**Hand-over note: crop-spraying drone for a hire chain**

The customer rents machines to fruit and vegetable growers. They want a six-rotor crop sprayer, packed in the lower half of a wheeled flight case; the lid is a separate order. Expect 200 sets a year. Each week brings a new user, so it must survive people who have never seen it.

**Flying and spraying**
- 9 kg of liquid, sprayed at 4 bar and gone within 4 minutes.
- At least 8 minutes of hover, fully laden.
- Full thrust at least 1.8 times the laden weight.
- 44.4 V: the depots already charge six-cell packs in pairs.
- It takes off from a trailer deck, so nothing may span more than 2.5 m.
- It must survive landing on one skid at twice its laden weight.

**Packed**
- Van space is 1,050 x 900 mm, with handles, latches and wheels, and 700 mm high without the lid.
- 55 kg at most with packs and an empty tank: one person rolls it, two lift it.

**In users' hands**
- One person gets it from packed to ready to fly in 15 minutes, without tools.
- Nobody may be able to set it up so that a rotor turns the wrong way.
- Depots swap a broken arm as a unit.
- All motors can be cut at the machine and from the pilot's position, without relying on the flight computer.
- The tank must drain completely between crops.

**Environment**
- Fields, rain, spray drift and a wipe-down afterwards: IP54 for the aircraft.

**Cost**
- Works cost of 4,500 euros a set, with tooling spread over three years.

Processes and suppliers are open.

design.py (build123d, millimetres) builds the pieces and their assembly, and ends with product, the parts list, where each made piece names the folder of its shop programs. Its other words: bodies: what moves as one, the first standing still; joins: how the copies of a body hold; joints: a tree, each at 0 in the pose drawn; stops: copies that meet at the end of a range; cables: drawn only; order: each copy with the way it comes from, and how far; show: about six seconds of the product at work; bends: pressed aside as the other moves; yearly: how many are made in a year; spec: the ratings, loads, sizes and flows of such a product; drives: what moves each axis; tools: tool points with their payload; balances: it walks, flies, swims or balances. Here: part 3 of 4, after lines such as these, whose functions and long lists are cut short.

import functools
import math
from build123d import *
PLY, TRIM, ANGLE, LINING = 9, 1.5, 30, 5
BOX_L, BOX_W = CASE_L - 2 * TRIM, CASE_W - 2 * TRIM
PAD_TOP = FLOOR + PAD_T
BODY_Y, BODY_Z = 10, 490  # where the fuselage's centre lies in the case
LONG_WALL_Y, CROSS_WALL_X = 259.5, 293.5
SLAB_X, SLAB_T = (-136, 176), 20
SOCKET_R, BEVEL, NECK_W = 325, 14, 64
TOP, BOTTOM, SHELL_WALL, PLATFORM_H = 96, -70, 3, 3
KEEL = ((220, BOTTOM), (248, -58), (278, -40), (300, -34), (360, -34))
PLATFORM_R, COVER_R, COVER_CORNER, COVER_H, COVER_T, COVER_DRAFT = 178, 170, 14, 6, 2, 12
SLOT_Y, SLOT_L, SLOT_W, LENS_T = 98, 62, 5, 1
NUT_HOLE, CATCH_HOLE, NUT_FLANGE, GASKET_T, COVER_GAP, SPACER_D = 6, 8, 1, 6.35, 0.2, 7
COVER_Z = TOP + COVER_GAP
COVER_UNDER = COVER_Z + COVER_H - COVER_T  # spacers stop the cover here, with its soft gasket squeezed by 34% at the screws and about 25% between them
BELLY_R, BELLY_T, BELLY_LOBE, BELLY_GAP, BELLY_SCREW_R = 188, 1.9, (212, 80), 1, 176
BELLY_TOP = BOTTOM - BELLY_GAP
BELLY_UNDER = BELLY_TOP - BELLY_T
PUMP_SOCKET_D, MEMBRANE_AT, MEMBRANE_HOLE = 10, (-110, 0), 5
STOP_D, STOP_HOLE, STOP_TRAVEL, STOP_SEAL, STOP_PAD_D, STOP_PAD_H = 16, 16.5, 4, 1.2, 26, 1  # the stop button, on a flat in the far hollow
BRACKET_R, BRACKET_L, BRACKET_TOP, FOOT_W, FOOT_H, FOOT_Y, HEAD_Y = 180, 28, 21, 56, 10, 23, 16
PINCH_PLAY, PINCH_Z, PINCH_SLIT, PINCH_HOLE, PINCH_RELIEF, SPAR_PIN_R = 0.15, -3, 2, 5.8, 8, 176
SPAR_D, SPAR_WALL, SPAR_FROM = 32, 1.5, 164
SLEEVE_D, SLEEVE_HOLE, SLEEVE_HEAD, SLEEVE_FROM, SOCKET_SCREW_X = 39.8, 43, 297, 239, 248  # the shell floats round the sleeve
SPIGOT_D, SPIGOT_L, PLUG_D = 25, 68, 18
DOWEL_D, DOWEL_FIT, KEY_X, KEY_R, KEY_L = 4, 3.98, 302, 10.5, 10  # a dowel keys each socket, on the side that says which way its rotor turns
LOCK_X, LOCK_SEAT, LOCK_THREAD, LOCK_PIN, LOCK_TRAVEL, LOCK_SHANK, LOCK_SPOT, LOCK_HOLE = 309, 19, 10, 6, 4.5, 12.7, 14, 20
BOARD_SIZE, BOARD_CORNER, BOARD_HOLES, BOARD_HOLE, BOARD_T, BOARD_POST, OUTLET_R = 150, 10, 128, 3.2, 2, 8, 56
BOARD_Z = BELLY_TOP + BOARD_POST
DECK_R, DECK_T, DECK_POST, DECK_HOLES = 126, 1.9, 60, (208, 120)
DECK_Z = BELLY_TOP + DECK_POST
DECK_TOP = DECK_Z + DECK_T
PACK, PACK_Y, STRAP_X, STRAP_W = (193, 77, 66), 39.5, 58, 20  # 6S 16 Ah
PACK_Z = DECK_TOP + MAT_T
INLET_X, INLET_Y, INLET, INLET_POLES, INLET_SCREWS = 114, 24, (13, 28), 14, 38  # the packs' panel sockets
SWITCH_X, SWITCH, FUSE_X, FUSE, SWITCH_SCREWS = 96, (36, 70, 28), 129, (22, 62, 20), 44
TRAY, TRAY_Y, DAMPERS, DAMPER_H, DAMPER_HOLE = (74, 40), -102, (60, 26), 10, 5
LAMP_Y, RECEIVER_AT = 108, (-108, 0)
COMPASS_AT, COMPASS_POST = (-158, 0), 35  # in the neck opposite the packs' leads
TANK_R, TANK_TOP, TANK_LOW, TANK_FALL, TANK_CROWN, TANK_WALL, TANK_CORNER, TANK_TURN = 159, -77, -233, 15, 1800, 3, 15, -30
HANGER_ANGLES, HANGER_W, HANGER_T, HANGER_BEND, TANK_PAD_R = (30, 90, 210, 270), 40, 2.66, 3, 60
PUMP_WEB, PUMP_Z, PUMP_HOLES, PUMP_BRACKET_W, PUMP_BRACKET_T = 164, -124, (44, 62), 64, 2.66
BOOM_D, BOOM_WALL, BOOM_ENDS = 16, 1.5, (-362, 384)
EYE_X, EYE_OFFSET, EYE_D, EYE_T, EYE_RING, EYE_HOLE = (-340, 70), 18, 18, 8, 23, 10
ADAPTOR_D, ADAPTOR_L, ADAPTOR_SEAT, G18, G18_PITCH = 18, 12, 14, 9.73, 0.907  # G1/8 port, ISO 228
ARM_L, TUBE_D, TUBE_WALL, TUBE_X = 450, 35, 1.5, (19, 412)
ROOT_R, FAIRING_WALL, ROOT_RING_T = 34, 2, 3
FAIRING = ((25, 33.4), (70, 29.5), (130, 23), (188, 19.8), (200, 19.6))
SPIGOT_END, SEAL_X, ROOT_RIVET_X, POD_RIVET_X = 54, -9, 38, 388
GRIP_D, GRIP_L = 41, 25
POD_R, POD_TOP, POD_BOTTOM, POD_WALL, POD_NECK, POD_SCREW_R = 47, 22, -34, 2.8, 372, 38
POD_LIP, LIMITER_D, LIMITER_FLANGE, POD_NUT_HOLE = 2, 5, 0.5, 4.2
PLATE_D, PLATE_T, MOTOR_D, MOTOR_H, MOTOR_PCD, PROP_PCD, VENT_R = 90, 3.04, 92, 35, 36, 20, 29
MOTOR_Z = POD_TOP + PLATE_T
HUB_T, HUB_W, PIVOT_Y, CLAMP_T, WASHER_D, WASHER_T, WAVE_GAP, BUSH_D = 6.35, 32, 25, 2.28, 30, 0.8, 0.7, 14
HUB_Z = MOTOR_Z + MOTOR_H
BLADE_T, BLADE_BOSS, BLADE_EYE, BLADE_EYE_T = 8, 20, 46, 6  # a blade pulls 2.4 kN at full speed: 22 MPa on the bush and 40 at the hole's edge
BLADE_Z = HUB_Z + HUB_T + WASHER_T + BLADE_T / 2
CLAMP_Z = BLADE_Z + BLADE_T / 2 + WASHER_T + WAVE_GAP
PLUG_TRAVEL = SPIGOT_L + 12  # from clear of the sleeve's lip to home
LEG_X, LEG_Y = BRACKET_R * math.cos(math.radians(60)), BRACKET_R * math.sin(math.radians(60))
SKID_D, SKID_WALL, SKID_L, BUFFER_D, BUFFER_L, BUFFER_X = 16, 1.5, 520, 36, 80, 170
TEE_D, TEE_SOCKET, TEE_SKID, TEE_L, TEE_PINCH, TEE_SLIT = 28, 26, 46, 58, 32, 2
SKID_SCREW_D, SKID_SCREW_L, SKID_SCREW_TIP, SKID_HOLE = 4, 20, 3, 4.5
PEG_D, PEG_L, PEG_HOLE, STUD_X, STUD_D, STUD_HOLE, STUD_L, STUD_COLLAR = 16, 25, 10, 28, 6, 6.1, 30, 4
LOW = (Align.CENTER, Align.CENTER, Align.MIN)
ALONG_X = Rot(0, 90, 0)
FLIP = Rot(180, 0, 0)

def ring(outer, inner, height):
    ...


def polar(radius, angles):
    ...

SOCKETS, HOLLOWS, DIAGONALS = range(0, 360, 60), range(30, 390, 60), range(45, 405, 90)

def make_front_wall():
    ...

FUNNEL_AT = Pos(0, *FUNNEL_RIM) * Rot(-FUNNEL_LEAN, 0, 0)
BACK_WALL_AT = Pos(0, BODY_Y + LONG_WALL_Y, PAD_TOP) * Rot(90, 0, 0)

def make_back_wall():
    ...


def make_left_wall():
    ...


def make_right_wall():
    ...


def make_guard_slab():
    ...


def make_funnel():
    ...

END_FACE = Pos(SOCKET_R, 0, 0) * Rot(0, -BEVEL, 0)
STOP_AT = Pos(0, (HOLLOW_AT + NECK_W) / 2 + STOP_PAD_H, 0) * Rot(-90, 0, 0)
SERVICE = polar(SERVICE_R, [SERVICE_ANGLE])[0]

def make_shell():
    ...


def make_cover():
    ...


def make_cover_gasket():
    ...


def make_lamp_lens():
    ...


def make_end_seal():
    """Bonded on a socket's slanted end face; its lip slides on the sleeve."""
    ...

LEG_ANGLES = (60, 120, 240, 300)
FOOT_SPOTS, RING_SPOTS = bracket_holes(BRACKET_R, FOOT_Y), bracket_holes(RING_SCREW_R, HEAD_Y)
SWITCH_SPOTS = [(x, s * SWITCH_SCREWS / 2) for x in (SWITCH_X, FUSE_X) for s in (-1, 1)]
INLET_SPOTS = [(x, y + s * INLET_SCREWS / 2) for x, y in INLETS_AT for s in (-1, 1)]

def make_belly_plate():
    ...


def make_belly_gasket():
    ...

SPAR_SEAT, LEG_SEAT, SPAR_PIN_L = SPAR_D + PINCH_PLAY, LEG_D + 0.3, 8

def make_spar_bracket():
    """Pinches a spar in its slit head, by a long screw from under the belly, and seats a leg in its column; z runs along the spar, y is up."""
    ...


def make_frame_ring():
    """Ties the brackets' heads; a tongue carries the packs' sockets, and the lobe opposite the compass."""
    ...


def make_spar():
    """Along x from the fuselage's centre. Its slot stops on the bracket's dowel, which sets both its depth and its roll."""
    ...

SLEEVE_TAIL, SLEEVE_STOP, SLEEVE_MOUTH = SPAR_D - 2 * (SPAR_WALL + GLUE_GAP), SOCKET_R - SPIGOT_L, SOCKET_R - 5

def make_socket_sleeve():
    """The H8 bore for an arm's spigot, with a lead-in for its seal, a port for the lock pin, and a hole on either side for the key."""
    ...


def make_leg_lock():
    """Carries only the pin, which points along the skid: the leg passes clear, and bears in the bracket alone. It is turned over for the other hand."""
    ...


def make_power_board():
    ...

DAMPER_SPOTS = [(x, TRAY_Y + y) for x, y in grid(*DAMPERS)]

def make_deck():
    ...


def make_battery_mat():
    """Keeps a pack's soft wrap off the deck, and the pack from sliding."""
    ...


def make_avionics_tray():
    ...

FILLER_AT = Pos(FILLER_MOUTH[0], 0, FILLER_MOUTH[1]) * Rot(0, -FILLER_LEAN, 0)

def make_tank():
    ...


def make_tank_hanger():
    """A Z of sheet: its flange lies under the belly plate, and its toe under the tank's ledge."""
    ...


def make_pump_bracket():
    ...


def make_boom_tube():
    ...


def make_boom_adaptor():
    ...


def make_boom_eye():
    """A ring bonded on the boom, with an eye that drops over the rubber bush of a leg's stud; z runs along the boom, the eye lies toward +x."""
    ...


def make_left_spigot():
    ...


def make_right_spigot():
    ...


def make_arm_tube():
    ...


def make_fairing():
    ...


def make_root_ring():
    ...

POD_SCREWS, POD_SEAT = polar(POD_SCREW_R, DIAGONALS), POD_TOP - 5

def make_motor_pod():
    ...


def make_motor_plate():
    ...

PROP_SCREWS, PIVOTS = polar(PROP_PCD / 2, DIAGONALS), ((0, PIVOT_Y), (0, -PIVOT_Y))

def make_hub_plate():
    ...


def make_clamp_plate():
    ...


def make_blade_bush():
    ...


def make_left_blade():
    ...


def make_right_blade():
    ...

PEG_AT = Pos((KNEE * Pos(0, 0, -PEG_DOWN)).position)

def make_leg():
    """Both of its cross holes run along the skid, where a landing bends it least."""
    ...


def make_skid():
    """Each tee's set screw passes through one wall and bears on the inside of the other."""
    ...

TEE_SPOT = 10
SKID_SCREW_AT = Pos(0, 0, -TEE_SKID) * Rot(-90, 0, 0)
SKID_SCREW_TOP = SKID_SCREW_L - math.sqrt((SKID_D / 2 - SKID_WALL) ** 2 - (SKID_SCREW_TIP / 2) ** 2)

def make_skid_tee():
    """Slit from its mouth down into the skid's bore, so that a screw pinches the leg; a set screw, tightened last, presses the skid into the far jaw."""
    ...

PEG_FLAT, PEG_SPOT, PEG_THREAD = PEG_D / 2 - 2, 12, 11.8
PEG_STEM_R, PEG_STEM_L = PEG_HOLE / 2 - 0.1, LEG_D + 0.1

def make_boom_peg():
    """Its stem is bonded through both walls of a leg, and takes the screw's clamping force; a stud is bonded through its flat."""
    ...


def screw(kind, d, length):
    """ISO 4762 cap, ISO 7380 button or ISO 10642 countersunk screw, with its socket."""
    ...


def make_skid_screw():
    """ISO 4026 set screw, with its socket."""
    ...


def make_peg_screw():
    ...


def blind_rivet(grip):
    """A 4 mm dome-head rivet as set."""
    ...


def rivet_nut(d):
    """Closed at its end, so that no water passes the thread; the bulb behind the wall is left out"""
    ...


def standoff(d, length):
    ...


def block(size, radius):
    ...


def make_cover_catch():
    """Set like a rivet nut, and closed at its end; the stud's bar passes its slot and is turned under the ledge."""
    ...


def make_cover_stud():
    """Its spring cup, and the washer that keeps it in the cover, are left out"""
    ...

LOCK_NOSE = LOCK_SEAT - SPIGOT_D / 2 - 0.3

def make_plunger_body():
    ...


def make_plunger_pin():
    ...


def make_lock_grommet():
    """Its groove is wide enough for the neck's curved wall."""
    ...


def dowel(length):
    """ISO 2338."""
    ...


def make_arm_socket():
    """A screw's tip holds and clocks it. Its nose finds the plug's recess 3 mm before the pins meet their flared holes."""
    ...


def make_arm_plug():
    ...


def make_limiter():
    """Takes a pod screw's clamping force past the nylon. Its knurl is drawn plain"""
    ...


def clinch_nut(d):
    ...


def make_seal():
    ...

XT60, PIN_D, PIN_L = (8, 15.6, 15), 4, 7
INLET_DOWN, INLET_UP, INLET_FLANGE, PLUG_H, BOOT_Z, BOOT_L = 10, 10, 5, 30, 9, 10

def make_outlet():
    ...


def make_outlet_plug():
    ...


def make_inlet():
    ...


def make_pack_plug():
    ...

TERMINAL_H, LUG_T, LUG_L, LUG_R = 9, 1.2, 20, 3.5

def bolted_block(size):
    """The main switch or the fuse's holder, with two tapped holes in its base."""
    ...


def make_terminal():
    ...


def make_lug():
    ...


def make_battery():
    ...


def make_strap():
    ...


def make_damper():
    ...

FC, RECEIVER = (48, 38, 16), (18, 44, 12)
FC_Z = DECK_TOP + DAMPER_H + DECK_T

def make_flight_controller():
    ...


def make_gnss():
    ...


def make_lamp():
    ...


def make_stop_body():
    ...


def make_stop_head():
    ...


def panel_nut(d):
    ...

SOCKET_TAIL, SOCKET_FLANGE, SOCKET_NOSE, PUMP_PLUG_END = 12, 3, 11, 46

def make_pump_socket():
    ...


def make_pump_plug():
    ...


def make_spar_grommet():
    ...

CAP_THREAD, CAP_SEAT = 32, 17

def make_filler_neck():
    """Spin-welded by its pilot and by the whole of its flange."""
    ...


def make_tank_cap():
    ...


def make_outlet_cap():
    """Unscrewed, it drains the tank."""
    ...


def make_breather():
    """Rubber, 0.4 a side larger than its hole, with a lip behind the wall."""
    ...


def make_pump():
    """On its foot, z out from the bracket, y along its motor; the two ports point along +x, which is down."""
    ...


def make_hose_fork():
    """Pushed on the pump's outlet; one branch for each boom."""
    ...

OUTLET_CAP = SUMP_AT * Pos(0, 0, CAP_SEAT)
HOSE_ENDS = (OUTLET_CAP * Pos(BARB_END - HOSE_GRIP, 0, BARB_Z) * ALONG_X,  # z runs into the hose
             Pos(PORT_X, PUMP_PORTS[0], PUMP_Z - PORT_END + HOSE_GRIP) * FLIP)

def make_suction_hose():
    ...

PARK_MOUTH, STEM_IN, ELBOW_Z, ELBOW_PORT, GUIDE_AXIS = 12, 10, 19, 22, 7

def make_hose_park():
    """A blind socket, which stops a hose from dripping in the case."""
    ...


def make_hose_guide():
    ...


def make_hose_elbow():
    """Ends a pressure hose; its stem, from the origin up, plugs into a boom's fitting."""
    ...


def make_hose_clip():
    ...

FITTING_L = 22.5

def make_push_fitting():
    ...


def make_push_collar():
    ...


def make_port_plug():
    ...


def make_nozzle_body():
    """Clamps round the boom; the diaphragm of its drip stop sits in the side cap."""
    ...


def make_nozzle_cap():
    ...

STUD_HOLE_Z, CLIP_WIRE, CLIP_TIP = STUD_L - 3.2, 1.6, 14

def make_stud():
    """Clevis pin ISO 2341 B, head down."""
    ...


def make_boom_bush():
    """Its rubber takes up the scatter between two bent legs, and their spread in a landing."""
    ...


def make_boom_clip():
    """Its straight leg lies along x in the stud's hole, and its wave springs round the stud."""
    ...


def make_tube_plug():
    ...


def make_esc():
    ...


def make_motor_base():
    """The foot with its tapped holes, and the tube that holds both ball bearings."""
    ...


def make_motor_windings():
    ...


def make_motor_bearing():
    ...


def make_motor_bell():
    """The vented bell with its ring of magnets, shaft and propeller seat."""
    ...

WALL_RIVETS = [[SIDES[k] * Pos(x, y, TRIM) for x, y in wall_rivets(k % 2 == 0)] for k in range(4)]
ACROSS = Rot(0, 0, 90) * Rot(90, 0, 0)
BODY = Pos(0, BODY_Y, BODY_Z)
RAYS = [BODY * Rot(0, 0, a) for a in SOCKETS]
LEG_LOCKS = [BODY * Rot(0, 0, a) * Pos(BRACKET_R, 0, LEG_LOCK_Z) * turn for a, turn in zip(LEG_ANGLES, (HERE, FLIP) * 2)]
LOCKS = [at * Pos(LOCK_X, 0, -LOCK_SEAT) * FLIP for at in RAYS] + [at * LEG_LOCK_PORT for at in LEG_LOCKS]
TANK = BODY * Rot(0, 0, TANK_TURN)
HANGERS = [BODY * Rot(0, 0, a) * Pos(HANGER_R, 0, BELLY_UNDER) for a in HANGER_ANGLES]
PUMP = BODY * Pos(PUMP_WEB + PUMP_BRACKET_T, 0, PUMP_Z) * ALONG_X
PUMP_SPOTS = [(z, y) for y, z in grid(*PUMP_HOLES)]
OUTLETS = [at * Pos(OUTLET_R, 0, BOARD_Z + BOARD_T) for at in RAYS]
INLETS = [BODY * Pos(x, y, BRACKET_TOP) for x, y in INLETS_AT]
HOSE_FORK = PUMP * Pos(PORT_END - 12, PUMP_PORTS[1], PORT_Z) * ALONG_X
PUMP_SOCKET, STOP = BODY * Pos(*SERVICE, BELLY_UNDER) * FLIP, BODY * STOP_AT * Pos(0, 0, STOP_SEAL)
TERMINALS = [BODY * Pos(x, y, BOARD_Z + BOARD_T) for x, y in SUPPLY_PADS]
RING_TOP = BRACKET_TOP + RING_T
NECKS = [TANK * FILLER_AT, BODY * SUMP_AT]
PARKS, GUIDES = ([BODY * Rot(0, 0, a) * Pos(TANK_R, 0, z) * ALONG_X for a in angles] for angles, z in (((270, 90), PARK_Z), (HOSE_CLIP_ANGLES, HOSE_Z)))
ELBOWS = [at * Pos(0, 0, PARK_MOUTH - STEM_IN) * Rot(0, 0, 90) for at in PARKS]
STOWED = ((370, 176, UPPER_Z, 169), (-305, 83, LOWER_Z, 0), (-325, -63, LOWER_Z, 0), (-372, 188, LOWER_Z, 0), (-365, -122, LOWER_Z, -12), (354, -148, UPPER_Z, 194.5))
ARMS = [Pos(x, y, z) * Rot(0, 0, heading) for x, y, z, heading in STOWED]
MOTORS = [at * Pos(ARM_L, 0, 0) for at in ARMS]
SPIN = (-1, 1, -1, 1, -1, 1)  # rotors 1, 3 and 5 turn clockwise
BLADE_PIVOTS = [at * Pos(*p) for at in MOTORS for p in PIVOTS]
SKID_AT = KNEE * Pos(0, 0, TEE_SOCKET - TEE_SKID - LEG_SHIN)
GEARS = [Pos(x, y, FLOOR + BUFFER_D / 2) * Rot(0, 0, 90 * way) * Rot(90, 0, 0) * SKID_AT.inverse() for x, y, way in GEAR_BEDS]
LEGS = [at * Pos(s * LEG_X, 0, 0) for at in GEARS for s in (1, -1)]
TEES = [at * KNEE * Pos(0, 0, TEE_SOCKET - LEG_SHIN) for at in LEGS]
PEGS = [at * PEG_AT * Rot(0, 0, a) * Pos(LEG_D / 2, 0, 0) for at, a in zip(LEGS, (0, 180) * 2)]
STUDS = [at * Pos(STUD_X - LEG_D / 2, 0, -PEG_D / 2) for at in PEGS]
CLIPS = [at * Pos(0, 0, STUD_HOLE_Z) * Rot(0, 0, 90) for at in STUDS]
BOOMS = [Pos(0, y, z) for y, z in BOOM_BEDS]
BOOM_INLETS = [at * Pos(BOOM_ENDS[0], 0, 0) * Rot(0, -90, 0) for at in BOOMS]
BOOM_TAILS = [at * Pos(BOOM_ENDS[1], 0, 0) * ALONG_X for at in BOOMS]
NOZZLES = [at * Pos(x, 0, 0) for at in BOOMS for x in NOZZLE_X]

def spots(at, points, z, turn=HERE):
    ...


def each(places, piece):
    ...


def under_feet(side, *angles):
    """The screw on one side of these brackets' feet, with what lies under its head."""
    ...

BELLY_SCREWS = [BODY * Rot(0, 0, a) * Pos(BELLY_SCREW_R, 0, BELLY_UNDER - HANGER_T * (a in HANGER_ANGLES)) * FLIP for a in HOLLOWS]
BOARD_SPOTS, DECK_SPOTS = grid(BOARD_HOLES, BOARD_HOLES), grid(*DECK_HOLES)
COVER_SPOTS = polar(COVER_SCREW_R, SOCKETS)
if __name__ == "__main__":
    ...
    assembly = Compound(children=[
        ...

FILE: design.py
        Pos(sum(SLAB_X) / 2, SLAB_T + PLY + LINING - BOX_W / 2, PAD_TOP) * Rot(90, 0, 0) * make_guard_slab(),  # Guard slab-1
        Pos(0, BODY_Y - LONG_WALL_Y, PAD_TOP) * Rot(90, 0, 0) * make_front_wall(),  # Front wall-1
        BACK_WALL_AT * make_back_wall(),  # Back wall-1
        Pos(-CROSS_WALL_X, 0, PAD_TOP) * ACROSS * make_left_wall(),  # Left wall-1
        Pos(CROSS_WALL_X, 0, PAD_TOP) * ACROSS * make_right_wall(),  # Right wall-1
        FUNNEL_AT * make_funnel(),  # Funnel-1

        BODY * make_shell(),  # Shell-1
        *each(spots(BODY, polar(BELLY_SCREW_R, HOLLOWS), BOTTOM, FLIP), rivet_nut(4)),  # Shell nut
        *each(spots(BODY, COVER_SPOTS, TOP), make_cover_catch()),  # Cover catch
        BODY * Pos(0, 0, COVER_Z) * make_cover(),  # Cover-1
        BODY * Pos(0, 0, COVER_UNDER - GASKET_T) * make_cover_gasket(),  # Cover gasket-1
        *each(spots(BODY, COVER_SPOTS, TOP + NUT_FLANGE), ring(SPACER_D, 4.2, COVER_UNDER - TOP - NUT_FLANGE)),  # Cover spacer
        *each(spots(BODY, COVER_SPOTS, COVER_Z + COVER_H), make_cover_stud()),  # Cover stud
        BODY * Pos(0, SLOT_Y, COVER_UNDER - LENS_T) * make_lamp_lens(),  # Lamp lens-1
        BODY * Pos(0, 0, BELLY_UNDER) * make_belly_plate(),  # Belly plate-1
        BODY * Pos(0, 0, BELLY_TOP) * make_belly_gasket(),  # Belly gasket-1
        BODY * Pos(*MEMBRANE_AT, BELLY_TOP) * Cylinder(MEMBRANE_HOLE + 1, 0.4, align=LOW),  # Membrane vent-1
        *each(BELLY_SCREWS, screw("ISO7380", 4, 16)),  # Belly screw
        *each([at * Pos(BRACKET_R, 0, 0) * ACROSS for at in RAYS], make_spar_bracket()),  # Spar bracket
        *each([at * Pos(SPAR_PIN_R, 0, BRACKET_TOP - SPAR_PIN_L) for at in RAYS], dowel(SPAR_PIN_L)),  # Spar pin
        *each(under_feet(-1, 0, 180), screw("ISO7380", 5, 12)),  # Foot screw
        *each(under_feet(1, 0, 180), screw("ISO4762", 5, 90)),  # Pinch screw
        *each(under_feet(1, *LEG_ANGLES), screw("ISO4762", 5, 100)),  # Long pinch screw
        *each(LEG_LOCKS, make_leg_lock()),  # Leg lock
        *each(under_feet(-1, *LEG_ANGLES), screw("ISO4762", 5, 30)),  # Leg lock screw
        BODY * Pos(0, 0, BRACKET_TOP) * make_frame_ring(),  # Frame ring-1
        *each(spots(BODY, RING_SPOTS, RING_TOP), screw("ISO7380", 4, 10)),  # Ring screw
        *each(RAYS, make_spar()),  # Spar
        *each([at * Pos(SPAR_FROM, 0, 0) * ALONG_X for at in RAYS], make_spar_grommet()),  # Spar grommet
        *each(RAYS, make_socket_sleeve()),  # Socket sleeve
        *each([at * Pos(KEY_X, 0, 0) * Rot(-90 * spin, 0, 0) * Pos(0, 0, KEY_R) for at, spin in zip(RAYS, SPIN)], dowel(KEY_L)),  # Socket key
        *each([at * Pos(SLEEVE_STOP, 0, 0) * ALONG_X for at in RAYS], make_arm_socket()),  # Arm socket
        *each([at * Pos(SOCKET_SCREW_X, 0, -SPAR_D / 2) * FLIP for at in RAYS], screw("ISO7380", 4, 10)),  # Socket screw
        *each([at * END_FACE * ALONG_X for at in RAYS], make_end_seal()),  # End seal
        *each([at * Pos(LOCK_X, 0, KEEL[-1][1]) * FLIP for at in RAYS], make_lock_grommet()),  # Lock grommet
        *each(LOCKS, make_plunger_body()),  # Lock body
        *each(LOCKS, make_plunger_pin()),  # Lock pin
        *each(spots(BODY, BOARD_SPOTS, BELLY_TOP), standoff(3, BOARD_POST)),  # Board post
        BODY * Pos(0, 0, BOARD_Z) * make_power_board(),  # Power board-1
        *each(spots(BODY, BOARD_SPOTS, BELLY_UNDER, FLIP) + spots(BODY, BOARD_SPOTS, BOARD_Z + BOARD_T), screw("ISO7380", 3, 5)),  # Board screw
        *each(TERMINALS, make_terminal()),  # Supply terminal
        *each([at * Pos(0, 0, TERMINAL_H) for at in TERMINALS], make_lug()),  # Supply lug
        *each([at * Pos(0, 0, TERMINAL_H + LUG_T) for at in TERMINALS], screw("ISO7380", 5, 8)),  # Lug screw
        *each(OUTLETS, make_outlet()),  # Outlet
        *each([at * Pos(0, 0, XT60[2]) for at in OUTLETS], make_outlet_plug()),  # Outlet plug
        *each(spots(BODY, DECK_SPOTS, BELLY_TOP) + spots(BODY, [(0, LAMP_Y)], DECK_TOP), standoff(4, DECK_POST)),  # Deck post
        BODY * Pos(0, 0, DECK_Z) * make_deck(),  # Deck-1
        *each(spots(BODY, DECK_SPOTS, BELLY_UNDER, FLIP) + spots(BODY, DECK_SPOTS, DECK_TOP) + spots(BODY, [(0, LAMP_Y)], DECK_Z, FLIP), screw("ISO7380", 4, 8)),  # Deck screw
        BODY * Pos(SWITCH_X, 0, BELLY_TOP) * bolted_block(SWITCH),  # Main switch-1
        BODY * Pos(FUSE_X, 0, BELLY_TOP) * bolted_block(FUSE),  # Main fuse-1
        *each(spots(BODY, SWITCH_SPOTS, BELLY_UNDER, FLIP), screw("ISO7380", 4, 8)),  # Switch screw
        *each(INLETS, make_inlet()),  # Battery inlet
        *each(spots(BODY, INLET_SPOTS, RING_TOP), screw("ISO7380", 3, 8)),  # Inlet screw
        *each([at * Pos(0, 0, INLET_UP) for at in INLETS], make_pack_plug()),  # Battery plug
        *each(spots(BODY, [(0, -PACK_Y), (0, PACK_Y)], DECK_TOP), make_battery_mat()),  # Battery mat
        *each(spots(BODY, [(0, -PACK_Y), (0, PACK_Y)], PACK_Z), make_battery()),  # Battery
        *each(spots(BODY, [(-STRAP_X, 0), (STRAP_X, 0)], DECK_TOP), make_strap()),  # Strap
        *each(spots(BODY, DAMPER_SPOTS, DECK_TOP), make_damper()),  # Damper
        BODY * Pos(0, TRAY_Y, DECK_TOP + DAMPER_H) * make_avionics_tray(),  # Avionics tray-1
        BODY * Pos(0, TRAY_Y, FC_Z) * make_flight_controller(),  # Flight controller-1
        BODY * Pos(0, LAMP_Y, DECK_TOP + DECK_POST) * make_lamp(),  # Status lamp-1
        BODY * Pos(*COMPASS_AT, RING_TOP) * standoff(4, COMPASS_POST),  # Compass post-1
        BODY * Pos(*COMPASS_AT, BRACKET_TOP) * FLIP * screw("ISO7380", 4, 8),  # Compass screw-1
        BODY * Pos(*COMPASS_AT, RING_TOP + COMPASS_POST) * make_gnss(),  # GNSS compass-1
        BODY * Pos(*RECEIVER_AT, DECK_TOP) * block(RECEIVER, 2),  # Radio receiver-1
        STOP * make_stop_body(),  # Stop body-1
        STOP * make_stop_head(),  # Stop head-1
        STOP * FLIP * ring(20, STOP_D, STOP_SEAL + 0.3),  # Stop seal-1
        BODY * STOP_AT * Pos(0, 0, -SHELL_WALL) * FLIP * panel_nut(STOP_D),  # Stop nut-1
        PUMP_SOCKET * make_pump_socket(),  # Pump socket-1
        BODY * Pos(*SERVICE, BELLY_TOP) * panel_nut(PUMP_SOCKET_D),  # Socket nut-1
        PUMP_SOCKET * make_pump_plug(),  # Pump plug-1

        TANK * make_tank(),  # Tank-1
        *each(NECKS, make_filler_neck()),  # Filler neck
        TANK * FILLER_AT * Pos(0, 0, CAP_SEAT) * make_tank_cap(),  # Tank cap-1
        BODY * OUTLET_CAP * make_outlet_cap(),  # Outlet cap-1
        TANK * Pos(0, 0, TANK_TOP) * make_breather(),  # Breather-1
        *each(HANGERS, make_tank_hanger()),  # Tank hanger
        *each(spots(BODY, polar(TANK_PAD_R, range(0, 360, 90)), BELLY_UNDER, FLIP), block((30, 30, 8), 3)),  # Tank pad
        *each(PARKS, make_hose_park()),  # Hose park
        *each(GUIDES, make_hose_guide()),  # Hose guide
        *each(ELBOWS, make_hose_elbow()),  # Hose elbow
        BODY * Pos(PUMP_WEB, 0, BELLY_UNDER) * make_pump_bracket(),  # Pump bracket-1
        *each(spots(PUMP, PUMP_SPOTS, -PUMP_BRACKET_T, FLIP), clinch_nut(4)),  # Pump nut
        PUMP * make_pump(),  # Pump-1
        *each(spots(PUMP, PUMP_SPOTS, 3), screw("ISO7380", 4, 8)),  # Pump screw
        HOSE_FORK * make_hose_fork(),  # Hose fork-1
        BODY * make_suction_hose(),  # Suction hose-1
        *each([BODY * end * Pos(0, 0, 1.5) for end in HOSE_ENDS], make_hose_clip()),  # Hose clip

        *each(ARMS[1::2], make_left_spigot()),  # Left spigot
        *each(ARMS[::2], make_right_spigot()),  # Right spigot
        *each([at * Pos(-SPIGOT_L, 0, 0) * ALONG_X for at in ARMS], make_arm_plug()),  # Arm plug
        *each([at * Pos(SEAL_X, 0, 0) * ALONG_X for at in ARMS], make_seal()),  # Spigot seal
        *each([at * Pos(TUBE_X[0] - 3 - ROOT_RING_T, 0, 0) * ALONG_X for at in ARMS], make_root_ring()),  # Root ring
        *each(ARMS, make_arm_tube()),  # Arm tube
        *each([at * Pos(ROOT_RIVET_X, 0, -TUBE_D / 2) * FLIP for at in ARMS] + [at * Pos(POD_RIVET_X, 0, -TUBE_D / 2 - POD_WALL) * FLIP for at in ARMS], blind_rivet(5.1)),  # Arm rivet
        *each(ARMS, make_fairing()),  # Fairing
        *each([at * Pos(FAIRING[-1][0], 0, 0) * ALONG_X for at in ARMS], ring(GRIP_D, TUBE_D - 0.4, GRIP_L)),  # Arm grip
        *each(MOTORS, make_motor_pod()),  # Motor pod
        *each([at * Pos(0, 0, POD_BOTTOM + POD_WALL) for at in MOTORS], make_esc()),  # Speed controller
        *each([at * Pos(0, 0, POD_TOP) for at in MOTORS], make_motor_plate()),  # Motor plate
        *each(sum((spots(at, POD_SCREWS, POD_SEAT) for at in MOTORS), []), make_limiter()),  # Pod limiter
        *each(sum((spots(at, POD_SCREWS, MOTOR_Z) for at in MOTORS), []), clinch_nut(3)),  # Pod nut
        *each(sum((spots(at, POD_SCREWS, POD_SEAT - LIMITER_FLANGE, FLIP) for at in MOTORS), []), screw("ISO4762", 3, 10)),  # Pod screw
        *each([at * Pos(0, 0, MOTOR_Z) for at in MOTORS], make_motor_base()),  # Motor base
        *each([at * Pos(0, 0, MOTOR_Z) for at in MOTORS], make_motor_windings()),  # Motor windings
        *each([at * Pos(0, 0, MOTOR_Z + z) for at in MOTORS for z in (2, 22)], make_motor_bearing()),  # Motor bearing
        *each([at * Pos(0, 0, MOTOR_Z) for at in MOTORS], make_motor_bell()),  # Motor bell
        *each(sum((spots(at, polar(MOTOR_PCD / 2, DIAGONALS), POD_TOP, FLIP) for at in MOTORS), []), screw("ISO7380", 4, 8)),  # Motor screw
        *each([at * Pos(0, 0, HUB_Z) for at in MOTORS], make_hub_plate()),  # Hub plate
        *each(sum((spots(at, PROP_SCREWS, HUB_Z + HUB_T) for at in MOTORS), []), screw("ISO10642", 3, 10)),  # Hub screw
        *each([at * Pos(0, 0, HUB_Z + HUB_T) for at in BLADE_PIVOTS], make_blade_bush()),  # Blade bush

        *each([at * Pos(0, 0, z) for at in BLADE_PIVOTS for z in (HUB_Z + HUB_T, BLADE_Z + BLADE_T / 2)], ring(WASHER_D, BUSH_D + 0.2, WASHER_T)),  # Friction washer
        *each([at * Pos(0, 0, CLAMP_Z - WAVE_GAP) for at in BLADE_PIVOTS], ring(28, 15, 0.5)),  # Wave washer
        *each([at * Pos(0, 0, BLADE_Z) * Rot(0, 0, 180) for k, at in enumerate(BLADE_PIVOTS) if SPIN[k // 2] > 0], make_left_blade()),  # Left blade
        *each([at * Pos(0, 0, BLADE_Z) * Rot(0, 0, 180) for k, at in enumerate(BLADE_PIVOTS) if SPIN[k // 2] < 0], make_right_blade()),  # Right blade
        *each([at * Pos(0, 0, CLAMP_Z) for at in MOTORS], make_clamp_plate()),  # Clamp plate
        *each([at * Pos(0, 0, CLAMP_Z + CLAMP_T) for at in BLADE_PIVOTS], screw("ISO7380", 5, 20)),  # Pivot screw

        *each(LEGS, make_leg()),  # Leg
        *each([at * SKID_AT * Rot(90, 0, 0) for at in GEARS], make_skid()),  # Skid
        *each([at * SKID_AT * Pos(s * BUFFER_X - BUFFER_L / 2, 0, 0) * ALONG_X for at in GEARS for s in (1, -1)], ring(BUFFER_D, SKID_D - 0.4, BUFFER_L)),  # Skid buffer
        *each([at * SKID_AT * Pos(s * SKID_L / 2, 0, 0) * Rot(0, 90 * s, 0) for at in GEARS for s in (1, -1)], make_tube_plug()),  # Skid plug
        *each(TEES, make_skid_tee()),  # Skid tee
        *each([at * Pos(0, TEE_SPOT, -TEE_PINCH) * Rot(-90, 0, 0) for at in TEES], screw("ISO4762", 4, 20)),  # Tee screw
        *each([at * SKID_SCREW_AT * Pos(0, 0, SKID_SCREW_TOP) for at in TEES], make_skid_screw()),  # Skid screw
        *each(PEGS, make_boom_peg()),  # Boom peg
        *each([at * Pos(-PEG_STEM_L, 0, 0) * Rot(0, -90, 0) for at in PEGS], make_peg_screw()),  # Peg screw
        *each(STUDS, make_stud()),  # Boom stud
        *each([at * Pos(0, 0, PEG_D / 2 + PEG_FLAT) for at in STUDS], make_boom_bush()),  # Boom bush
        *each(CLIPS, make_boom_clip()),  # Boom clip

        *each(BOOMS, make_boom_tube()),  # Boom tube
        *each(BOOM_INLETS + BOOM_TAILS, make_boom_adaptor()),  # Boom adaptor
        *each([at * Pos(0, 0, ADAPTOR_L) for at in BOOM_INLETS], make_push_fitting()),  # Push fitting
        *each([at * Pos(0, 0, ADAPTOR_L) for at in BOOM_INLETS], make_push_collar()),  # Push collar
        *each([at * Pos(0, 0, ADAPTOR_L) for at in BOOM_TAILS], make_port_plug()),  # Port plug
        *each([at * Pos(x, 0, 0) * ACROSS for at in BOOMS for x in EYE_X], make_boom_eye()),  # Boom eye
        *each(NOZZLES, make_nozzle_body()),  # Nozzle body
        *each(NOZZLES, make_nozzle_cap()),  # Nozzle cap
    ])


# ================================================================ The product
def point(at, *p):
    return [round(v, 3) for v in (at * Pos(*(p or (0, 0, 0)))).position]


def way(at, *v):
    return [round(c, 6) for c in (at * Pos(*v)).position - at.position]


def names(piece, first=1, count=1):
    return [f"{piece}-{n}" for n in range(first, first + count)]


def share(k, *pieces):
    """The copies of the k-th like unit: a piece's name, or its name and how many each unit has."""
    return [name for p in pieces for piece, n in [p if isinstance(p, tuple) else (p, 1)] for name in names(piece, k * n + 1, n)]


def put(copies, direction, travel, **more):
    return {"put": [copies] if isinstance(copies, str) else copies, "from": direction, "travel": travel, **more}


def first(copy):
    return {"put": [copy]}


def tapped(d, pitch, places, z0, z1, male=False):
    return [{"male": male, "d": d, "pitch": pitch, "from": [x, y, z0], "to": [x, y, z1]} for x, y in places]


def made(folder, material, finish, **more):
    return {"folder": folder, "material": material, "finish": finish, **more}


def bought(name, material, finish, grams, **more):
    return {"bought": name, "material": material, "finish": finish, "grams": grams, **more}


def a2(name):
    """A stainless screw of the aircraft. Each has a locking patch on its thread, which is left out"""
    return {"bought": name, "material": "stainless steel A2", "finish": "stainless steel"}


def a2_dowel(length):
    return {"bought": f"ISO2338 {DOWEL_D}x{length}", "material": "stainless steel A2", "finish": "stainless steel"}


UP, DOWN, MIDDLE = [0, 0, 1], [0, 0, -1], [(0, 0)]
AL, PROFILE, BLACK, FOAM = "aluminium 6061-T6", "aluminium 6063-T6", "black anodised", "#77757a plastic"
MOTOR = "brushless outrunner motor 8314, 115 KV, 44.4 V, 40 A, shaft 10"
CASTOR = "flight case castor with wide brake pedal, 75 x 25 rubber, 60 kg"
LATCH = "butterfly latch for flight cases, in a half dish 104 x 91"
HANDLE_UNIT = "sprung flight case handle in a dish 160 x 108, 100 kg"
QUARTER_TURN = "captive quarter-turn fastener 4 mm, with button head and closed rivet-in catch"
PLUNGER = "index plunger M10x1 with long body, pin 6, travel 4.5, sprung shut, no rest position"  # the catalogue's short one would not reach through the shell
FITTING = "push-in fitting G1/8, 8 mm tube, straight, 10 bar"
NOZZLE = "flat fan spray nozzle 110-015 with drip stop, clamp-on body for 16 mm tube"
XT60_PAIR, QS8_PAIR = "XT60 keyed connector, board socket and angled plug, 60 A", "QS8-S keyed anti-spark connector, panel socket and plug, 110 A, 300 A for 10 s"
STOP_UNIT = "latching emergency stop button 16 mm with seal and nut, 12 V, IP67"
BLOCK_HOLES, INLET_HOLES = ([(0, s * pitch / 2) for s in (-1, 1)] for pitch in (SWITCH_SCREWS, INLET_SCREWS))
M8_PAIR = "sealed three-pole connector M8, panel socket with nut and moulded plug, 60 V 4 A, IP67"

pieces = {
    "Floor panel": made("floor_panel", "plywood", "#d9d6d0 paint"),
    "Long panel": made("long_panel", "plywood", "#d9d6d0 paint"),
    "End panel": made("end_panel", "plywood", "#d9d6d0 paint"),
    "Long edge": made("long_edge", PROFILE, "aluminium"),
    "End edge": made("end_edge", PROFILE, "aluminium"),
    "Corner edge": made("corner_edge", PROFILE, "aluminium"),
    "Long rim": made("long_rim", PROFILE, "aluminium"),
    "Left rim": made("left_rim", PROFILE, "aluminium"),
    "Right rim": made("right_rim", PROFILE, "aluminium"),
    "End rim": made("end_rim", PROFILE, "aluminium"),
    "Case rivet": bought("blind rivet ISO 15977 4 x 16, dome head, set in 10.5 mm", "aluminium AlMg3.5", "aluminium", 1.1, set=True),
    "Latch": bought(LATCH, "zinc steel", "chrome", 190),
    "Latch key": bought(LATCH, "zinc steel", "chrome", 22),
    "Handle dish": bought(HANDLE_UNIT, "zinc steel", "chrome", 270),
    "Handle bail": bought(HANDLE_UNIT, "zinc steel", "zinc steel", 75),
    "Tee nut": bought("tee nut M6 x 9, four prongs, steel", "mild steel", "zinc steel", 3.8, threads=tapped(6, 1, MIDDLE, -7.7, 1.3)),
    "Castor plate": bought(CASTOR, "zinc steel", "zinc steel", 153),
    "Castor fork": bought(CASTOR, "zinc steel", "zinc steel", 271),
    "Castor wheel": bought(CASTOR, "rubber", "grey", 92),
    "Castor screw": {"bought": "ISO7380 M6x12"},
    "Long lining": made("long_lining", "foam", "#34373e plastic"),
    "End lining": made("end_lining", "foam", "#34373e plastic"),
    "Floor pad": made("floor_pad", "foam", "#2c2e33 plastic"),
    "Arm rack": made("arm_rack", "foam", "#585b63 plastic"),
    "Motor rest": made("motor_rest", "foam", "#585b63 plastic"),
    "Guard slab": made("guard_slab", "foam", "white plastic"),
    "Front wall": made("front_wall", "foam", FOAM),
    "Back wall": made("back_wall", "foam", FOAM),
    "Left wall": made("left_wall", "foam", FOAM),
    "Right wall": made("right_wall", "foam", FOAM),
    "Funnel": made("funnel", "PETG", "#3c3e44 plastic"),
    "Shell": made("shell", "PA6", "#4b4a48 paint"),
    "Shell nut": bought("blind rivet nut M4, closed end, sealed, stainless", "stainless steel", "stainless steel", 2.2, threads=tapped(4, 0.7, MIDDLE, -3, -14.5)),
    "Cover": made("cover", "PC", "#55565a paint"),
    "Cover gasket": made("cover_gasket", "foam", "black plastic"),
    "Cover spacer": bought("nylon spacer 4.2 x 7 x 3.2", "PA6", "white plastic", 0.1),
    "Cover catch": bought(QUARTER_TURN, "stainless steel", "stainless steel", 3.6),
    "Cover stud": bought(QUARTER_TURN, "stainless steel", "stainless steel", 1.8),
    "Lamp lens": made("lamp_lens", "PC", "#0c3a2a plastic"),
    "Status lamp": bought("LED status beacon 5 V 0.3 W, M4 stud", "PC", "#2fbf71 plastic", 8, threads=tapped(4, 0.7, MIDDLE, 0, -6, True)),
    "Belly plate": made("belly_plate", AL, BLACK),
    "Belly gasket": made("belly_gasket", "foam", "black plastic"),
    "Membrane vent": bought("membrane vent 12 mm on a self-adhesive polyester ring, IP67", "PET", "white plastic", 0.1),
    "Belly screw": a2("ISO7380 M4x16"),
    "Spar bracket": made("spar_bracket", AL, "clear anodised aluminium"),
    "Spar pin": a2_dowel(SPAR_PIN_L),
    "Pinch screw": a2("ISO4762 M5x90"),
    "Long pinch screw": a2("ISO4762 M5x100"),
    "Foot screw": a2("ISO7380 M5x12"),
    "Leg lock": made("leg_lock", AL, BLACK),
    "Leg lock screw": a2("ISO4762 M5x30"),
    "Frame ring": made("frame_ring", AL, BLACK),
    "Ring screw": a2("ISO7380 M4x10"),
    "Spar": made("spar", AL, "clear anodised aluminium"),
    "Spar grommet": bought("push-in cable grommet for a 29 mm bore, 15 mm passage", "rubber EPDM", "black rubber", 5),
    "Socket sleeve": made("socket_sleeve", AL, "grey anodised"),
    "Socket key": a2_dowel(KEY_L),
    "Arm socket": bought("keyed blind-mate power socket 18 mm, 2 x 60 A and 2 signal contacts", "PA6-GF30", "#d8d2b8 plastic", 12),
    "Socket screw": a2("ISO7380 M4x10"),
    "End seal": made("end_seal", "rubber EPDM", "black rubber"),
    "Lock grommet": bought("soft sealing grommet for a 20 mm hole in a wall up to 6 mm, 12 mm passage", "rubber EPDM", "black rubber", 2.5),
    "Lock body": bought(PLUNGER, "stainless steel", "stainless steel", 16, threads=tapped(LOCK_THREAD, 1, MIDDLE, 0, -LOCK_NOSE, True)),
    "Lock pin": bought(PLUNGER, "stainless steel pin with a pa6 knob", "black", 10),
    "Board post": bought("hexagon standoff M3 x 8, female-female, 5.5 across flats, brass", "brass", "brass", 1.41, threads=tapped(3, 0.5, MIDDLE, 0, BOARD_POST)),
    "Power board": made("power_board", "FR4", "green"),
    "Board screw": a2("ISO7380 M3x5"),
    "Supply terminal": bought("solder-in screw terminal M5, 160 A", "brass", "tin", 7.5, threads=tapped(5, 0.8, MIDDLE, TERMINAL_H, 1)),
    "Supply lug": bought("tubular cable lug 10 mm2, M5", "copper", "tin", 3),
    "Lug screw": a2("ISO7380 M5x8"),
    "Outlet": bought(XT60_PAIR, "PA6", "yellow plastic", 3.5),
    "Outlet plug": bought(XT60_PAIR, "PA6", "yellow plastic", 4),
    "Deck post": bought("hexagon standoff M4 x 60, female-female, 7 across flats, aluminium", "aluminium", "aluminium", 6.2,
                        threads=tapped(4, 0.7, MIDDLE, 0, 10) + tapped(4, 0.7, MIDDLE, DECK_POST, DECK_POST - 10)),
    "Deck": made("deck", AL, BLACK),
    "Deck screw": a2("ISO7380 M4x8"),
    "Main switch": bought("two-pole solid-state battery switch with precharge, current sensor and stop loop, 60 V 200 A, 400 A for 10 s, isolated standby output 5 V 1 W", "aluminium", BLACK, 130,
                          threads=tapped(4, 0.7, BLOCK_HOLES, 0, 8)),
    "Main fuse": bought("bolt-down MIDI fuse 150 A 58 V in a covered holder", "PA6", "black plastic", 40, threads=tapped(4, 0.7, BLOCK_HOLES, 0, 8)),
    "Switch screw": a2("ISO7380 M4x8"),
    "Battery inlet": bought(QS8_PAIR, "PA6", "black plastic", 22, threads=tapped(3, 0.5, INLET_HOLES, 0, -INLET_FLANGE)),
    "Inlet screw": a2("ISO7380 M3x8"),
    "Battery plug": bought(QS8_PAIR, "PA6", "black plastic", 20),
    "Battery mat": made("battery_mat", "rubber EPDM", "black rubber"),
    "Battery": bought("lithium polymer battery pack 6S 22.2 V 16 Ah 15 C, with protection board and thermistor", "lithium polymer", "#27406e plastic", 2000),
    "Strap": bought("hook-and-loop battery strap 20 x 600", "fabric", "red fabric", 10, flexible=True),
    "Damper": bought("silicone damper ball 11 x 10", "silicone", "blue rubber", 1),
    "Avionics tray": made("avionics_tray", AL, BLACK),
    "Flight controller": bought("flight controller with gyroscopes, accelerometers and barometer, 8 outputs, 5 V 1 W", "ABS", "#b3261e plastic", 38),
    "GNSS compass": bought("GNSS receiver with compass, 5 V 0.3 W, M4 stud", "ABS", "white plastic", 30, threads=tapped(4, 0.7, MIDDLE, 0, -6, True)),
    "Compass post": bought("hexagon standoff M4 x 35, female-female, 7 across flats, aluminium", "aluminium", "aluminium", 3.4,
                           threads=tapped(4, 0.7, MIDDLE, 0, 10) + tapped(4, 0.7, MIDDLE, COMPASS_POST, COMPASS_POST - 10)),
    "Compass screw": a2("ISO7380 M4x8"),
    "Radio receiver": bought("radio control receiver 2.4 GHz with normally closed kill relay, 5 V 0.3 W", "ABS", "black plastic", 18),
    "Stop body": bought(STOP_UNIT, "PA6", "black plastic", 12, threads=tapped(STOP_D, 1, MIDDLE, 0, -12, True)),
    "Stop head": bought(STOP_UNIT, "PA6", "red plastic", 7),
    "Stop seal": bought(STOP_UNIT, "rubber EPDM", "black rubber", 0.2),
    "Stop nut": bought(STOP_UNIT, "PA6", "black plastic", 0.3, threads=tapped(STOP_D, 1, MIDDLE, 0, 2.5)),
    "Pump socket": bought(M8_PAIR, "brass", "nickel", 7, threads=tapped(PUMP_SOCKET_D, 0.75, MIDDLE, 0, -SOCKET_TAIL, True) + tapped(8, 1, MIDDLE, SOCKET_FLANGE, SOCKET_NOSE, True)),
    "Socket nut": bought(M8_PAIR, "brass", "nickel", 1, threads=tapped(PUMP_SOCKET_D, 0.75, MIDDLE, 0, 2.5)),
    "Pump plug": bought(M8_PAIR, "TPU", "black plastic", 8, threads=tapped(8, 1, MIDDLE, SOCKET_FLANGE, SOCKET_NOSE + 0.5)),
    "Tank": made("tank", "HDPE", "#e8e6dc plastic"),
    "Filler neck": bought("spin-weld tank neck M32 x 2", "HDPE", "white plastic", 7, threads=tapped(CAP_THREAD, 2, MIDDLE, CAP_SEAT, 4, True)),
    "Tank cap": bought("screw cap M32 x 2 with seal", "PP", "black plastic", 7, threads=tapped(CAP_THREAD, 2, MIDDLE, -12, 0)),
    "Outlet cap": bought("screw cap M32 x 2 with seal and swivelling 8 mm hose barb", "PP", "black plastic", 10, threads=tapped(CAP_THREAD, 2, MIDDLE, -12, 0)),
    "Breather": bought("push-in two-way tank breather with float valve, 12 mm hole", "rubber EPDM", "black rubber", 2.2),
    "Tank hanger": made("tank_hanger", "aluminium 5052-H32", BLACK),
    "Tank pad": bought("self-adhesive foam pad 30 x 30 x 8", "foam", "black plastic", 0.8),
    "Hose park": bought("spin-weld parking socket for an 8 mm stem", "HDPE", "white plastic", 1.5),
    "Hose guide": bought("spin-weld clip for 8 mm tube", "HDPE", "white plastic", 1),
    "Hose elbow": bought("push-in stem elbow, 8 mm tube and stem, 10 bar", "PBT", "#2457c5 plastic", 6),
    "Pump bracket": made("pump_bracket", "aluminium 5052-H32", BLACK),
    "Pump nut": {"bought": "CLINCH M4"},
    "Pump": bought("brushless diaphragm pump with driver, inlet strainer and relief valve, 44.4 V 60 W, 3.5 l/min at 4 bar", "PP", "black plastic", 340),
    "Pump screw": a2("ISO7380 M4x8"),
    "Hose fork": bought("push-in Y connector, 8 mm tube", "PBT", "#2457c5 plastic", 9),
    "Suction hose": bought("silicone hose 7 x 11", "silicone", "white rubber", 16),
    "Hose clip": bought("single-ear hose clip 11.8", "stainless steel", "stainless steel", 1),
    "Left spigot": made("left_spigot", "aluminium 7075-T6", BLACK),
    "Right spigot": made("right_spigot", "aluminium 7075-T6", BLACK),
    "Arm plug": bought("keyed blind-mate power plug 18 mm, 2 x 60 A and 2 signal contacts", "PA6-GF30", "#d8d2b8 plastic", 10),
    "Spigot seal": {"bought": "ORING 22.5x1.5"},
    "Root ring": made("root_ring", "ABS", "black plastic"),
    "Arm tube": made("arm_tube", AL, BLACK),
    "Arm rivet": bought("blind rivet ISO 15977 4 x 10, dome head, set in 5 mm", "aluminium AlMg3.5", "aluminium", 0.8, set=True),
    "Fairing": made("fairing", "ASA", "#f07f13 plastic"),
    "Arm grip": bought("foam grip sleeve for 35 mm tube, 3 mm wall, 25 long", "foam", "#2c2e33 plastic", 1),
    "Motor pod": made("motor_pod", "PA6-GF30", "black plastic"),
    "Speed controller": bought("brushless speed controller 60 A, 12S, potted, with heat sink", "aluminium", "#1f4fa8 anodised", 70),
    "Motor plate": made("motor_plate", AL, BLACK),
    "Pod limiter": bought("knurled press-in compression limiter with flange, for M3, 5 x 5, stainless", "stainless steel", "stainless steel", 0.5),
    "Pod nut": {"bought": "CLINCH M3"},
    "Pod screw": a2("ISO4762 M3x10"),
    "Motor base": bought(MOTOR, "aluminium 7075", BLACK, 70, threads=tapped(4, 0.7, polar(MOTOR_PCD / 2, DIAGONALS), 0, 7)),
    "Motor windings": bought(MOTOR, "copper on silicon steel", "copper", 235),
    "Motor bearing": bought(MOTOR, "bearing steel", "steel", 10),
    "Motor bell": bought(MOTOR, "aluminium and steel", BLACK, 165, threads=tapped(3, 0.5, PROP_SCREWS, MOTOR_H, MOTOR_H - 6)),
    "Motor screw": a2("ISO7380 M4x8"),
    "Hub plate": made("hub_plate", "aluminium 7075-T6", BLACK),
    "Hub screw": a2("ISO10642 M3x10"),
    "Blade bush": made("blade_bush", "aluminium 7075-T6", BLACK),
    "Friction washer": bought("PTFE washer 14.2 x 30 x 0.8", "PTFE", "white plastic", 1),
    "Wave washer": {"bought": "DIN137 M14"},
    "Left blade": made("left_blade", "PA6-GF30", "#1c1c1e plastic"),
    "Right blade": made("right_blade", "PA6-GF30", "#1c1c1e plastic"),
    "Clamp plate": made("clamp_plate", "aluminium 7075-T6", BLACK),
    "Pivot screw": a2("ISO7380 M5x20"),
    "Leg": made("leg", AL, BLACK),
    "Skid": made("skid", AL, BLACK),
    "Skid buffer": bought("landing skid buffer of dense EVA foam, 16 x 36 x 80", "foam", "black plastic", 12),
    "Skid plug": bought("ribbed rubber foot for 13 mm bore", "rubber EPDM", "black rubber", 1.5),
    "Skid tee": made("skid_tee", AL, BLACK),
    "Tee screw": a2("ISO4762 M4x20"),
    "Skid screw": a2(f"ISO4026 M{SKID_SCREW_D}x{SKID_SCREW_L}"),
    "Boom peg": made("boom_peg", AL, BLACK),
    "Peg screw": bought("flanged button head screw M5 x 10 with locking patch", "stainless steel", "stainless steel", 2.8, threads=tapped(5, 0.8, MIDDLE, 0, -10, True)),
    "Boom stud": bought("clevis pin ISO 2341 B 6 x 30, stainless", "stainless steel", "stainless steel", 7.8),
    "Boom bush": bought("flanged rubber bush 6 x 10 x 12", "rubber EPDM", "black rubber", 0.8),
    "Boom clip": bought("R-clip 1.6 for a 6 mm pin, stainless", "stainless spring steel 301", "stainless steel", 1.1, flexible=True),
    "Boom tube": made("boom_tube", AL, BLACK),
    "Boom adaptor": made("boom_adaptor", AL, "clear anodised aluminium"),
    "Push fitting": bought(FITTING, "brass", "nickel", 16, threads=tapped(G18, G18_PITCH, MIDDLE, 0, -6, True)),
    "Push collar": bought(FITTING, "acetal", "#2436c5 plastic", 0.6),
    "Port plug": bought("screw plug DIN 908 G1/8 with seal", "PA6", "black plastic", 1.2, threads=tapped(G18, G18_PITCH, MIDDLE, 0, -8, True)),
    "Boom eye": made("boom_eye", AL, "aluminium"),
    "Nozzle body": bought(NOZZLE, "PP", "black plastic", 22, threads=tapped(16, 1.5, MIDDLE, -38, -46, True)),
    "Nozzle cap": bought(NOZZLE, "acetal", "#14a56c plastic", 5, threads=tapped(16, 1.5, MIDDLE, -39, -46)),
}


def blades_of(k):
    return names("Left blade" if SPIN[k] > 0 else "Right blade", k // 2 * 2 + 1, 2)


def spigot_of(k):
    return f"{'Left' if SPIN[k] > 0 else 'Right'} spigot-{k // 2 + 1}"


def arm_rivets(k):
    return [f"Arm rivet-{k + 1}", f"Arm rivet-{k + 7}"]


def boom_adaptors(k):
    return [f"Boom adaptor-{k + 1}", f"Boom adaptor-{k + 3}"]


CRADLE = ["Front wall-1", "Back wall-1", "Left wall-1", "Right wall-1"]
SIX_OFF = ("Shell nut", "Cover catch", "Cover stud", "Cover spacer", "Belly screw", "Spar bracket", "Spar pin", "Spar", "Spar grommet", "Socket sleeve", "Socket key", "Arm socket",
           "Socket screw", "End seal", "Lock grommet", "Outlet", "Outlet plug")
FOUR_OFF = ("Leg lock", "Leg lock screw", "Long pinch screw", "Board post", "Switch screw", "Inlet screw", "Damper", "Tank hanger", "Tank pad", "Pump nut", "Pump screw")
TWO_OFF = ("Foot screw", "Pinch screw", "Supply terminal", "Supply lug", "Lug screw", "Battery inlet", "Battery plug", "Battery mat", "Battery", "Strap", "Filler neck", "Hose park", "Hose clip")
FUSELAGE = share(0, "Shell", "Cover", "Cover gasket", "Lamp lens", "Belly plate", "Belly gasket", "Membrane vent", "Frame ring", ("Ring screw", 12), ("Lock body", 10), "Power board",
                 ("Board screw", 8), ("Deck post", 5), "Deck", ("Deck screw", 9), "Main switch", "Main fuse", "Avionics tray", "Flight controller", "Status lamp", "Compass post",
                 "Compass screw", "GNSS compass", "Radio receiver", "Stop body", "Stop seal", "Stop nut", "Pump socket", "Socket nut", "Pump plug", "Tank", "Tank cap", "Outlet cap",
                 "Breather", ("Hose guide", 3), "Pump bracket", "Pump", "Hose fork", "Suction hose",
                 *[(piece, count) for group, count in ((SIX_OFF, 6), (FOUR_OFF, 4), (TWO_OFF, 2)) for piece in group])
bodies = {"case": ["Floor panel-1"], "cradle": CRADLE, "funnel": ["Funnel-1"], "fuselage": FUSELAGE, "stop button": ["Stop head-1"]}
for k in range(6):
    bodies[f"grip {k + 1}"] = share(k, "Arm grip")
    bodies[f"arm {k + 1}"] = [spigot_of(k), *arm_rivets(k)] + share(k, "Arm plug", "Spigot seal", "Root ring", "Arm tube", "Fairing", "Motor pod", "Speed controller", "Motor plate",
                                                                    ("Pod limiter", 4), ("Pod nut", 4), ("Pod screw", 4), "Motor base", "Motor windings", ("Motor bearing", 2), ("Motor screw", 4))
    bodies[f"rotor {k + 1}"] = share(k, "Motor bell", "Hub plate", ("Hub screw", 4), ("Blade bush", 2), ("Friction washer", 4), ("Wave washer", 2), "Clamp plate", ("Pivot screw", 2))
    bodies.update({f"blade {k + 1}{side}": [copy] for side, copy in zip("ab", blades_of(k))})
for k in range(2):
    bodies[f"landing frame {k + 1}"] = share(k, ("Leg", 2), "Skid", *[(piece, 2) for piece in ("Skid plug", "Skid buffer", "Skid tee", "Tee screw", "Skid screw", "Boom peg", "Peg screw", "Boom stud", "Boom bush")])
    bodies.update({f"hose elbow {k + 1}": share(k, "Hose elbow"), f"handle {k + 1}": share(k, "Handle bail")})
    bodies[f"boom {k + 1}"] = boom_adaptors(k) + share(k, "Boom tube", "Push fitting", "Push collar", "Port plug", ("Boom eye", 2), ("Nozzle body", 2), ("Nozzle cap", 2))
bodies.update({f"lock pin {k + 1}": share(k, "Lock pin") for k in range(10)})
for k in range(4):
    bodies.update({f"latch key {k + 1}": share(k, "Latch key"), f"castor fork {k + 1}": share(k, "Castor fork"), f"castor wheel {k + 1}": share(k, "Castor wheel"),
                   f"boom clip {k + 1}": share(k, "Boom clip")})

PANELS, LININGS, RIMS, SILLS = ([f"{'End' if k % 2 else 'Long'} {kind}-{k // 2 + 1}" for k in range(4)] for kind in ("panel", "lining", "rim", "edge"))
RIM_STUBS = [share(k, "Left rim", "Right rim") for k in range(2)]
joins = [[a, b, "glue"] for a, b in [
    *zip(LININGS, PANELS), *zip(RIMS, PANELS), *[(copy, f"Long panel-{k + 1}") for k in range(2) for copy in RIM_STUBS[k]], ("Floor pad-1", "Floor panel-1"), ("Guard slab-1", LININGS[0]),
    *[(copy, "Floor pad-1") for copy in names("Arm rack", 1, 2) + names("Motor rest", 1, 2)], *[(a, b) for a in CRADLE[:2] for b in CRADLE[2:]],
    ("Cover gasket-1", "Cover-1"), ("Lamp lens-1", "Cover-1"), ("Flight controller-1", "Avionics tray-1"), *[(copy, "Deck-1") for copy in names("Battery mat", 1, 2) + ["Radio receiver-1"]],
    *[(copy, "Belly plate-1") for copy in ["Belly gasket-1", "Membrane vent-1", *names("Tank pad", 1, 4)]], *[(copy, "Shell-1") for copy in names("End seal", 1, 6)],
    *[(copy, "Cover gasket-1") for copy in names("Cover spacer", 1, 6)], *[share(k, "Boom peg", other) for k in range(4) for other in ("Leg", "Boom stud")],
    *[share(k, *pair) for k in range(6) for pair in (("Socket sleeve", "Spar"), ("Fairing", "Arm tube"), ("Motor pod", "Arm tube"), ("Speed controller", "Motor pod"))],
    *[(copy, spigot_of(k)) for k in range(6) for copy in share(k, "Arm plug", "Root ring", "Arm tube")],
    *[(copy, f"Boom tube-{k + 1}") for k in range(2) for copy in boom_adaptors(k) + share(k, ("Boom eye", 2))]]]
joins += [[copy, host, "press"] for copies, host in (
    (names("Tee nut", 1, 16), "Floor panel-1"), (names("Pump nut", 1, 4), "Pump bracket-1"), (["Breather-1"], "Tank-1"), (["Hose fork-1", "Suction hose-1"], "Pump-1"),
    (["Suction hose-1"], "Outlet cap-1"), *[(share(k, ("Skid plug", 2), ("Skid buffer", 2)), f"Skid-{k + 1}") for k in range(2)],
    *[(share(k, (piece, 4)), f"{host}-{k + 1}") for k in range(6) for piece, host in (("Pod limiter", "Motor pod"), ("Pod nut", "Motor plate"))]) for copy in copies]
joins += [[*share(k, *pair), "press"] for pair, count in ((("Outlet plug", "Outlet"), 6), (("Battery plug", "Battery inlet"), 2), (("Spar grommet", "Spar"), 6), (("Spar pin", "Spar bracket"), 6),
                                                          (("Socket key", "Socket sleeve"), 6), (("Lock grommet", "Lock body"), 6), (("Boom bush", "Boom stud"), 4)) for k in range(count)]
joins += [[copy, host, "crimp"] for copies, host in ((share(0, ("Shell nut", 6), ("Cover catch", 6)), "Shell-1"), (names("Hose clip", 1, 2), "Suction hose-1")) for copy in copies]
RIVETS_FROM = [1 + sum(map(len, WALL_RIVETS[:k])) for k in range(5)]
# The latches and handles are blind-riveted
joins += [[rivet, f"Latch-{k + 1}", "stake"] for k in range(4) for rivet in names("Case rivet", RIVETS_FROM[k // 2 * 2 + 1] - 8 + k % 2 * 4, 4)]
joins += [[rivet, f"Handle dish-{k + 1}", "stake"] for k in range(2) for rivet in names("Case rivet", RIVETS_FROM[2 * k + 2] - 8, 8)]
joins += [[copy, "Tank-1", "weld"] for copy in share(0, ("Filler neck", 2), ("Hose park", 2), ("Hose guide", 3))]
joins += [[*share(k, "Spar bracket", "Spar"), "clamp"] for k in range(6)]
joins += [[copy, "Power board-1", "solder"] for copy in names("Outlet", 1, 6) + names("Supply terminal", 1, 2)]
joins += [[*share(k, "Skid tee", "Leg"), "clamp"] for k in range(4)]
joins += [[f"Nozzle body-{k + 1}", f"Boom tube-{k // 2 + 1}", "clamp"] for k in range(4)]
joins += [[strap, other, "tie"] for strap in names("Strap", 1, 2) for other in ("Battery-1", "Battery-2", "Deck-1")]  # closed by hook and loop


# ---- Unpacking. Arms, landing frames, booms and hose elbows are joints of the fuselage, and fly with it.
# The packs are unplugged for transport
LIFT, CLIMB, CEILING, CRADLE_LIFT, FUNNEL_LIFT, CRADLE_SWING = 1070, 400, 2400, 360, 210, (0, 390, PAD_TOP)
ELBOW_SWING, ELBOW_CLEAR, CLIP_PULL = 60, STEM_IN + 10, CLIP_TIP + EYE_D / 2 + 4


def carry(start, end, slide=(0, 0, 1)):
    """The slide, and the one turn (point, axis, angle), that take a unit from start to end."""
    move, slide = end * start.inverse(), Vector(slide)
    x, y, z = ((move * Pos(*v)).position - move.position for v in ((1, 0, 0), (0, 1, 0), (0, 0, 1)))
    angle = math.acos(max((x.X + y.Y + z.Z - 1) / 2, -1))
    axis = Vector(y.Z - z.Y, z.X - x.Z, x.Y - y.X).normalized() if angle < 3.14 else slide
    if axis.dot(slide) < 0:
        axis, angle = -axis, -angle
    travel = move.position.dot(axis) / axis.dot(slide)
    shift = move.position - slide * travel
    at = (shift + axis.cross(shift) / math.tan(angle / 2)) / 2
    return {"slide": travel, "axis": list(slide), "at": list(at + axis * (start.position - at).dot(axis)), "about": list(axis), "turn": math.degrees(angle)}


BOOM_Z = PEG_AT.position.Z + PEG_FLAT + STUD_COLLAR + EYE_T / 2
FLYING_BOOMS = [BODY * Rot(0, 0, 90 - 180 * k) * Pos(-sum(EYE_X) / 2, -LEG_X - STUD_X - EYE_OFFSET, BOOM_Z) for k in range(2)]
FLYING_ELBOWS = [at * Pos(BOOM_ENDS[0] - ADAPTOR_L - FITTING_L + STEM_IN, 0, 0) * Rot(0, -90, 0) * Rot(0, 0, ELBOW_SWING - 90) for at in FLYING_BOOMS]
CARRIES = {f"arm {k + 1}": carry(ARMS[k], RAYS[k] * Pos(SOCKET_R + PLUG_TRAVEL, 0, 0)) for k in range(6)}
for k in range(2):
    CARRIES.update({f"landing frame {k + 1}": carry(GEARS[k], BODY * Rot(0, 0, 180 * k)), f"boom {k + 1}": carry(BOOMS[k], FLYING_BOOMS[k]),
                    f"hose elbow {k + 1}": carry(ELBOWS[k], FLYING_ELBOWS[k], way(ELBOWS[k], 0, 0, 1))})
BOOM_UNITS, GEAR_UNITS, ELBOW_UNITS = ([f"{kind} {k}" for k in (1, 2)] for kind in ("boom", "landing frame", "hose elbow"))
ARM_UNITS = [f"arm {k}" for k in (1, 6, 4, 2, 3, 5)]  # as they come out, the upper layer first
STOWED_UNITS = BOOM_UNITS + ARM_UNITS + GEAR_UNITS
SWING_Z = dict(zip(ARM_UNITS, range(1170, 0, -126)))
SWING_LIFT = {**{f"arm {k + 1}": SWING_Z[f"arm {k + 1}"] - STOWED[k][2] for k in range(6)}, "boom 1": 500, "boom 2": 300, "landing frame 1": 880, "landing frame 2": 780}
BLADE_SWING = {True: 220, False: 208}  # until it meets the other blade


def left_behind(units):
    return {f"{u} out.slide": -LIFT for u in units}


def raised(units):
    return {f"{u} out.slide": SWING_LIFT[u] - LIFT for u in units}


def swings(units):
    return {f"{u} out.turn": CARRIES[u]["turn"] for u in units}


def slides(units, more=0):
    return {f"{u} out.slide": CARRIES[u]["slide"] + more for u in units}


def locks(pulled):
    return {**{f"lock pin {k + 1}": LOCK_TRAVEL * pulled for k in range(10)}, **{f"boom clip {k + 1}": CLIP_PULL * pulled for k in range(4)}}


def rotors(turns):
    return {f"rotor {k + 1}": 360 * turns * SPIN[k] for k in range(6)}


def loose(unit, slide, after):
    c = CARRIES[unit]
    return {"name": f"{unit} out", "type": "turn-slide", "on": "fuselage", "moves": unit.replace("arm", "grip"), "at": c["at"], "axis": c["axis"], "about": c["about"], "loose": True,
            "range": {"slide": slide, "turn": sorted((0, c["turn"]))}, "after": after}


PLUGGED = {f"arm {k + 1} plug": PLUG_TRAVEL for k in range(6)}
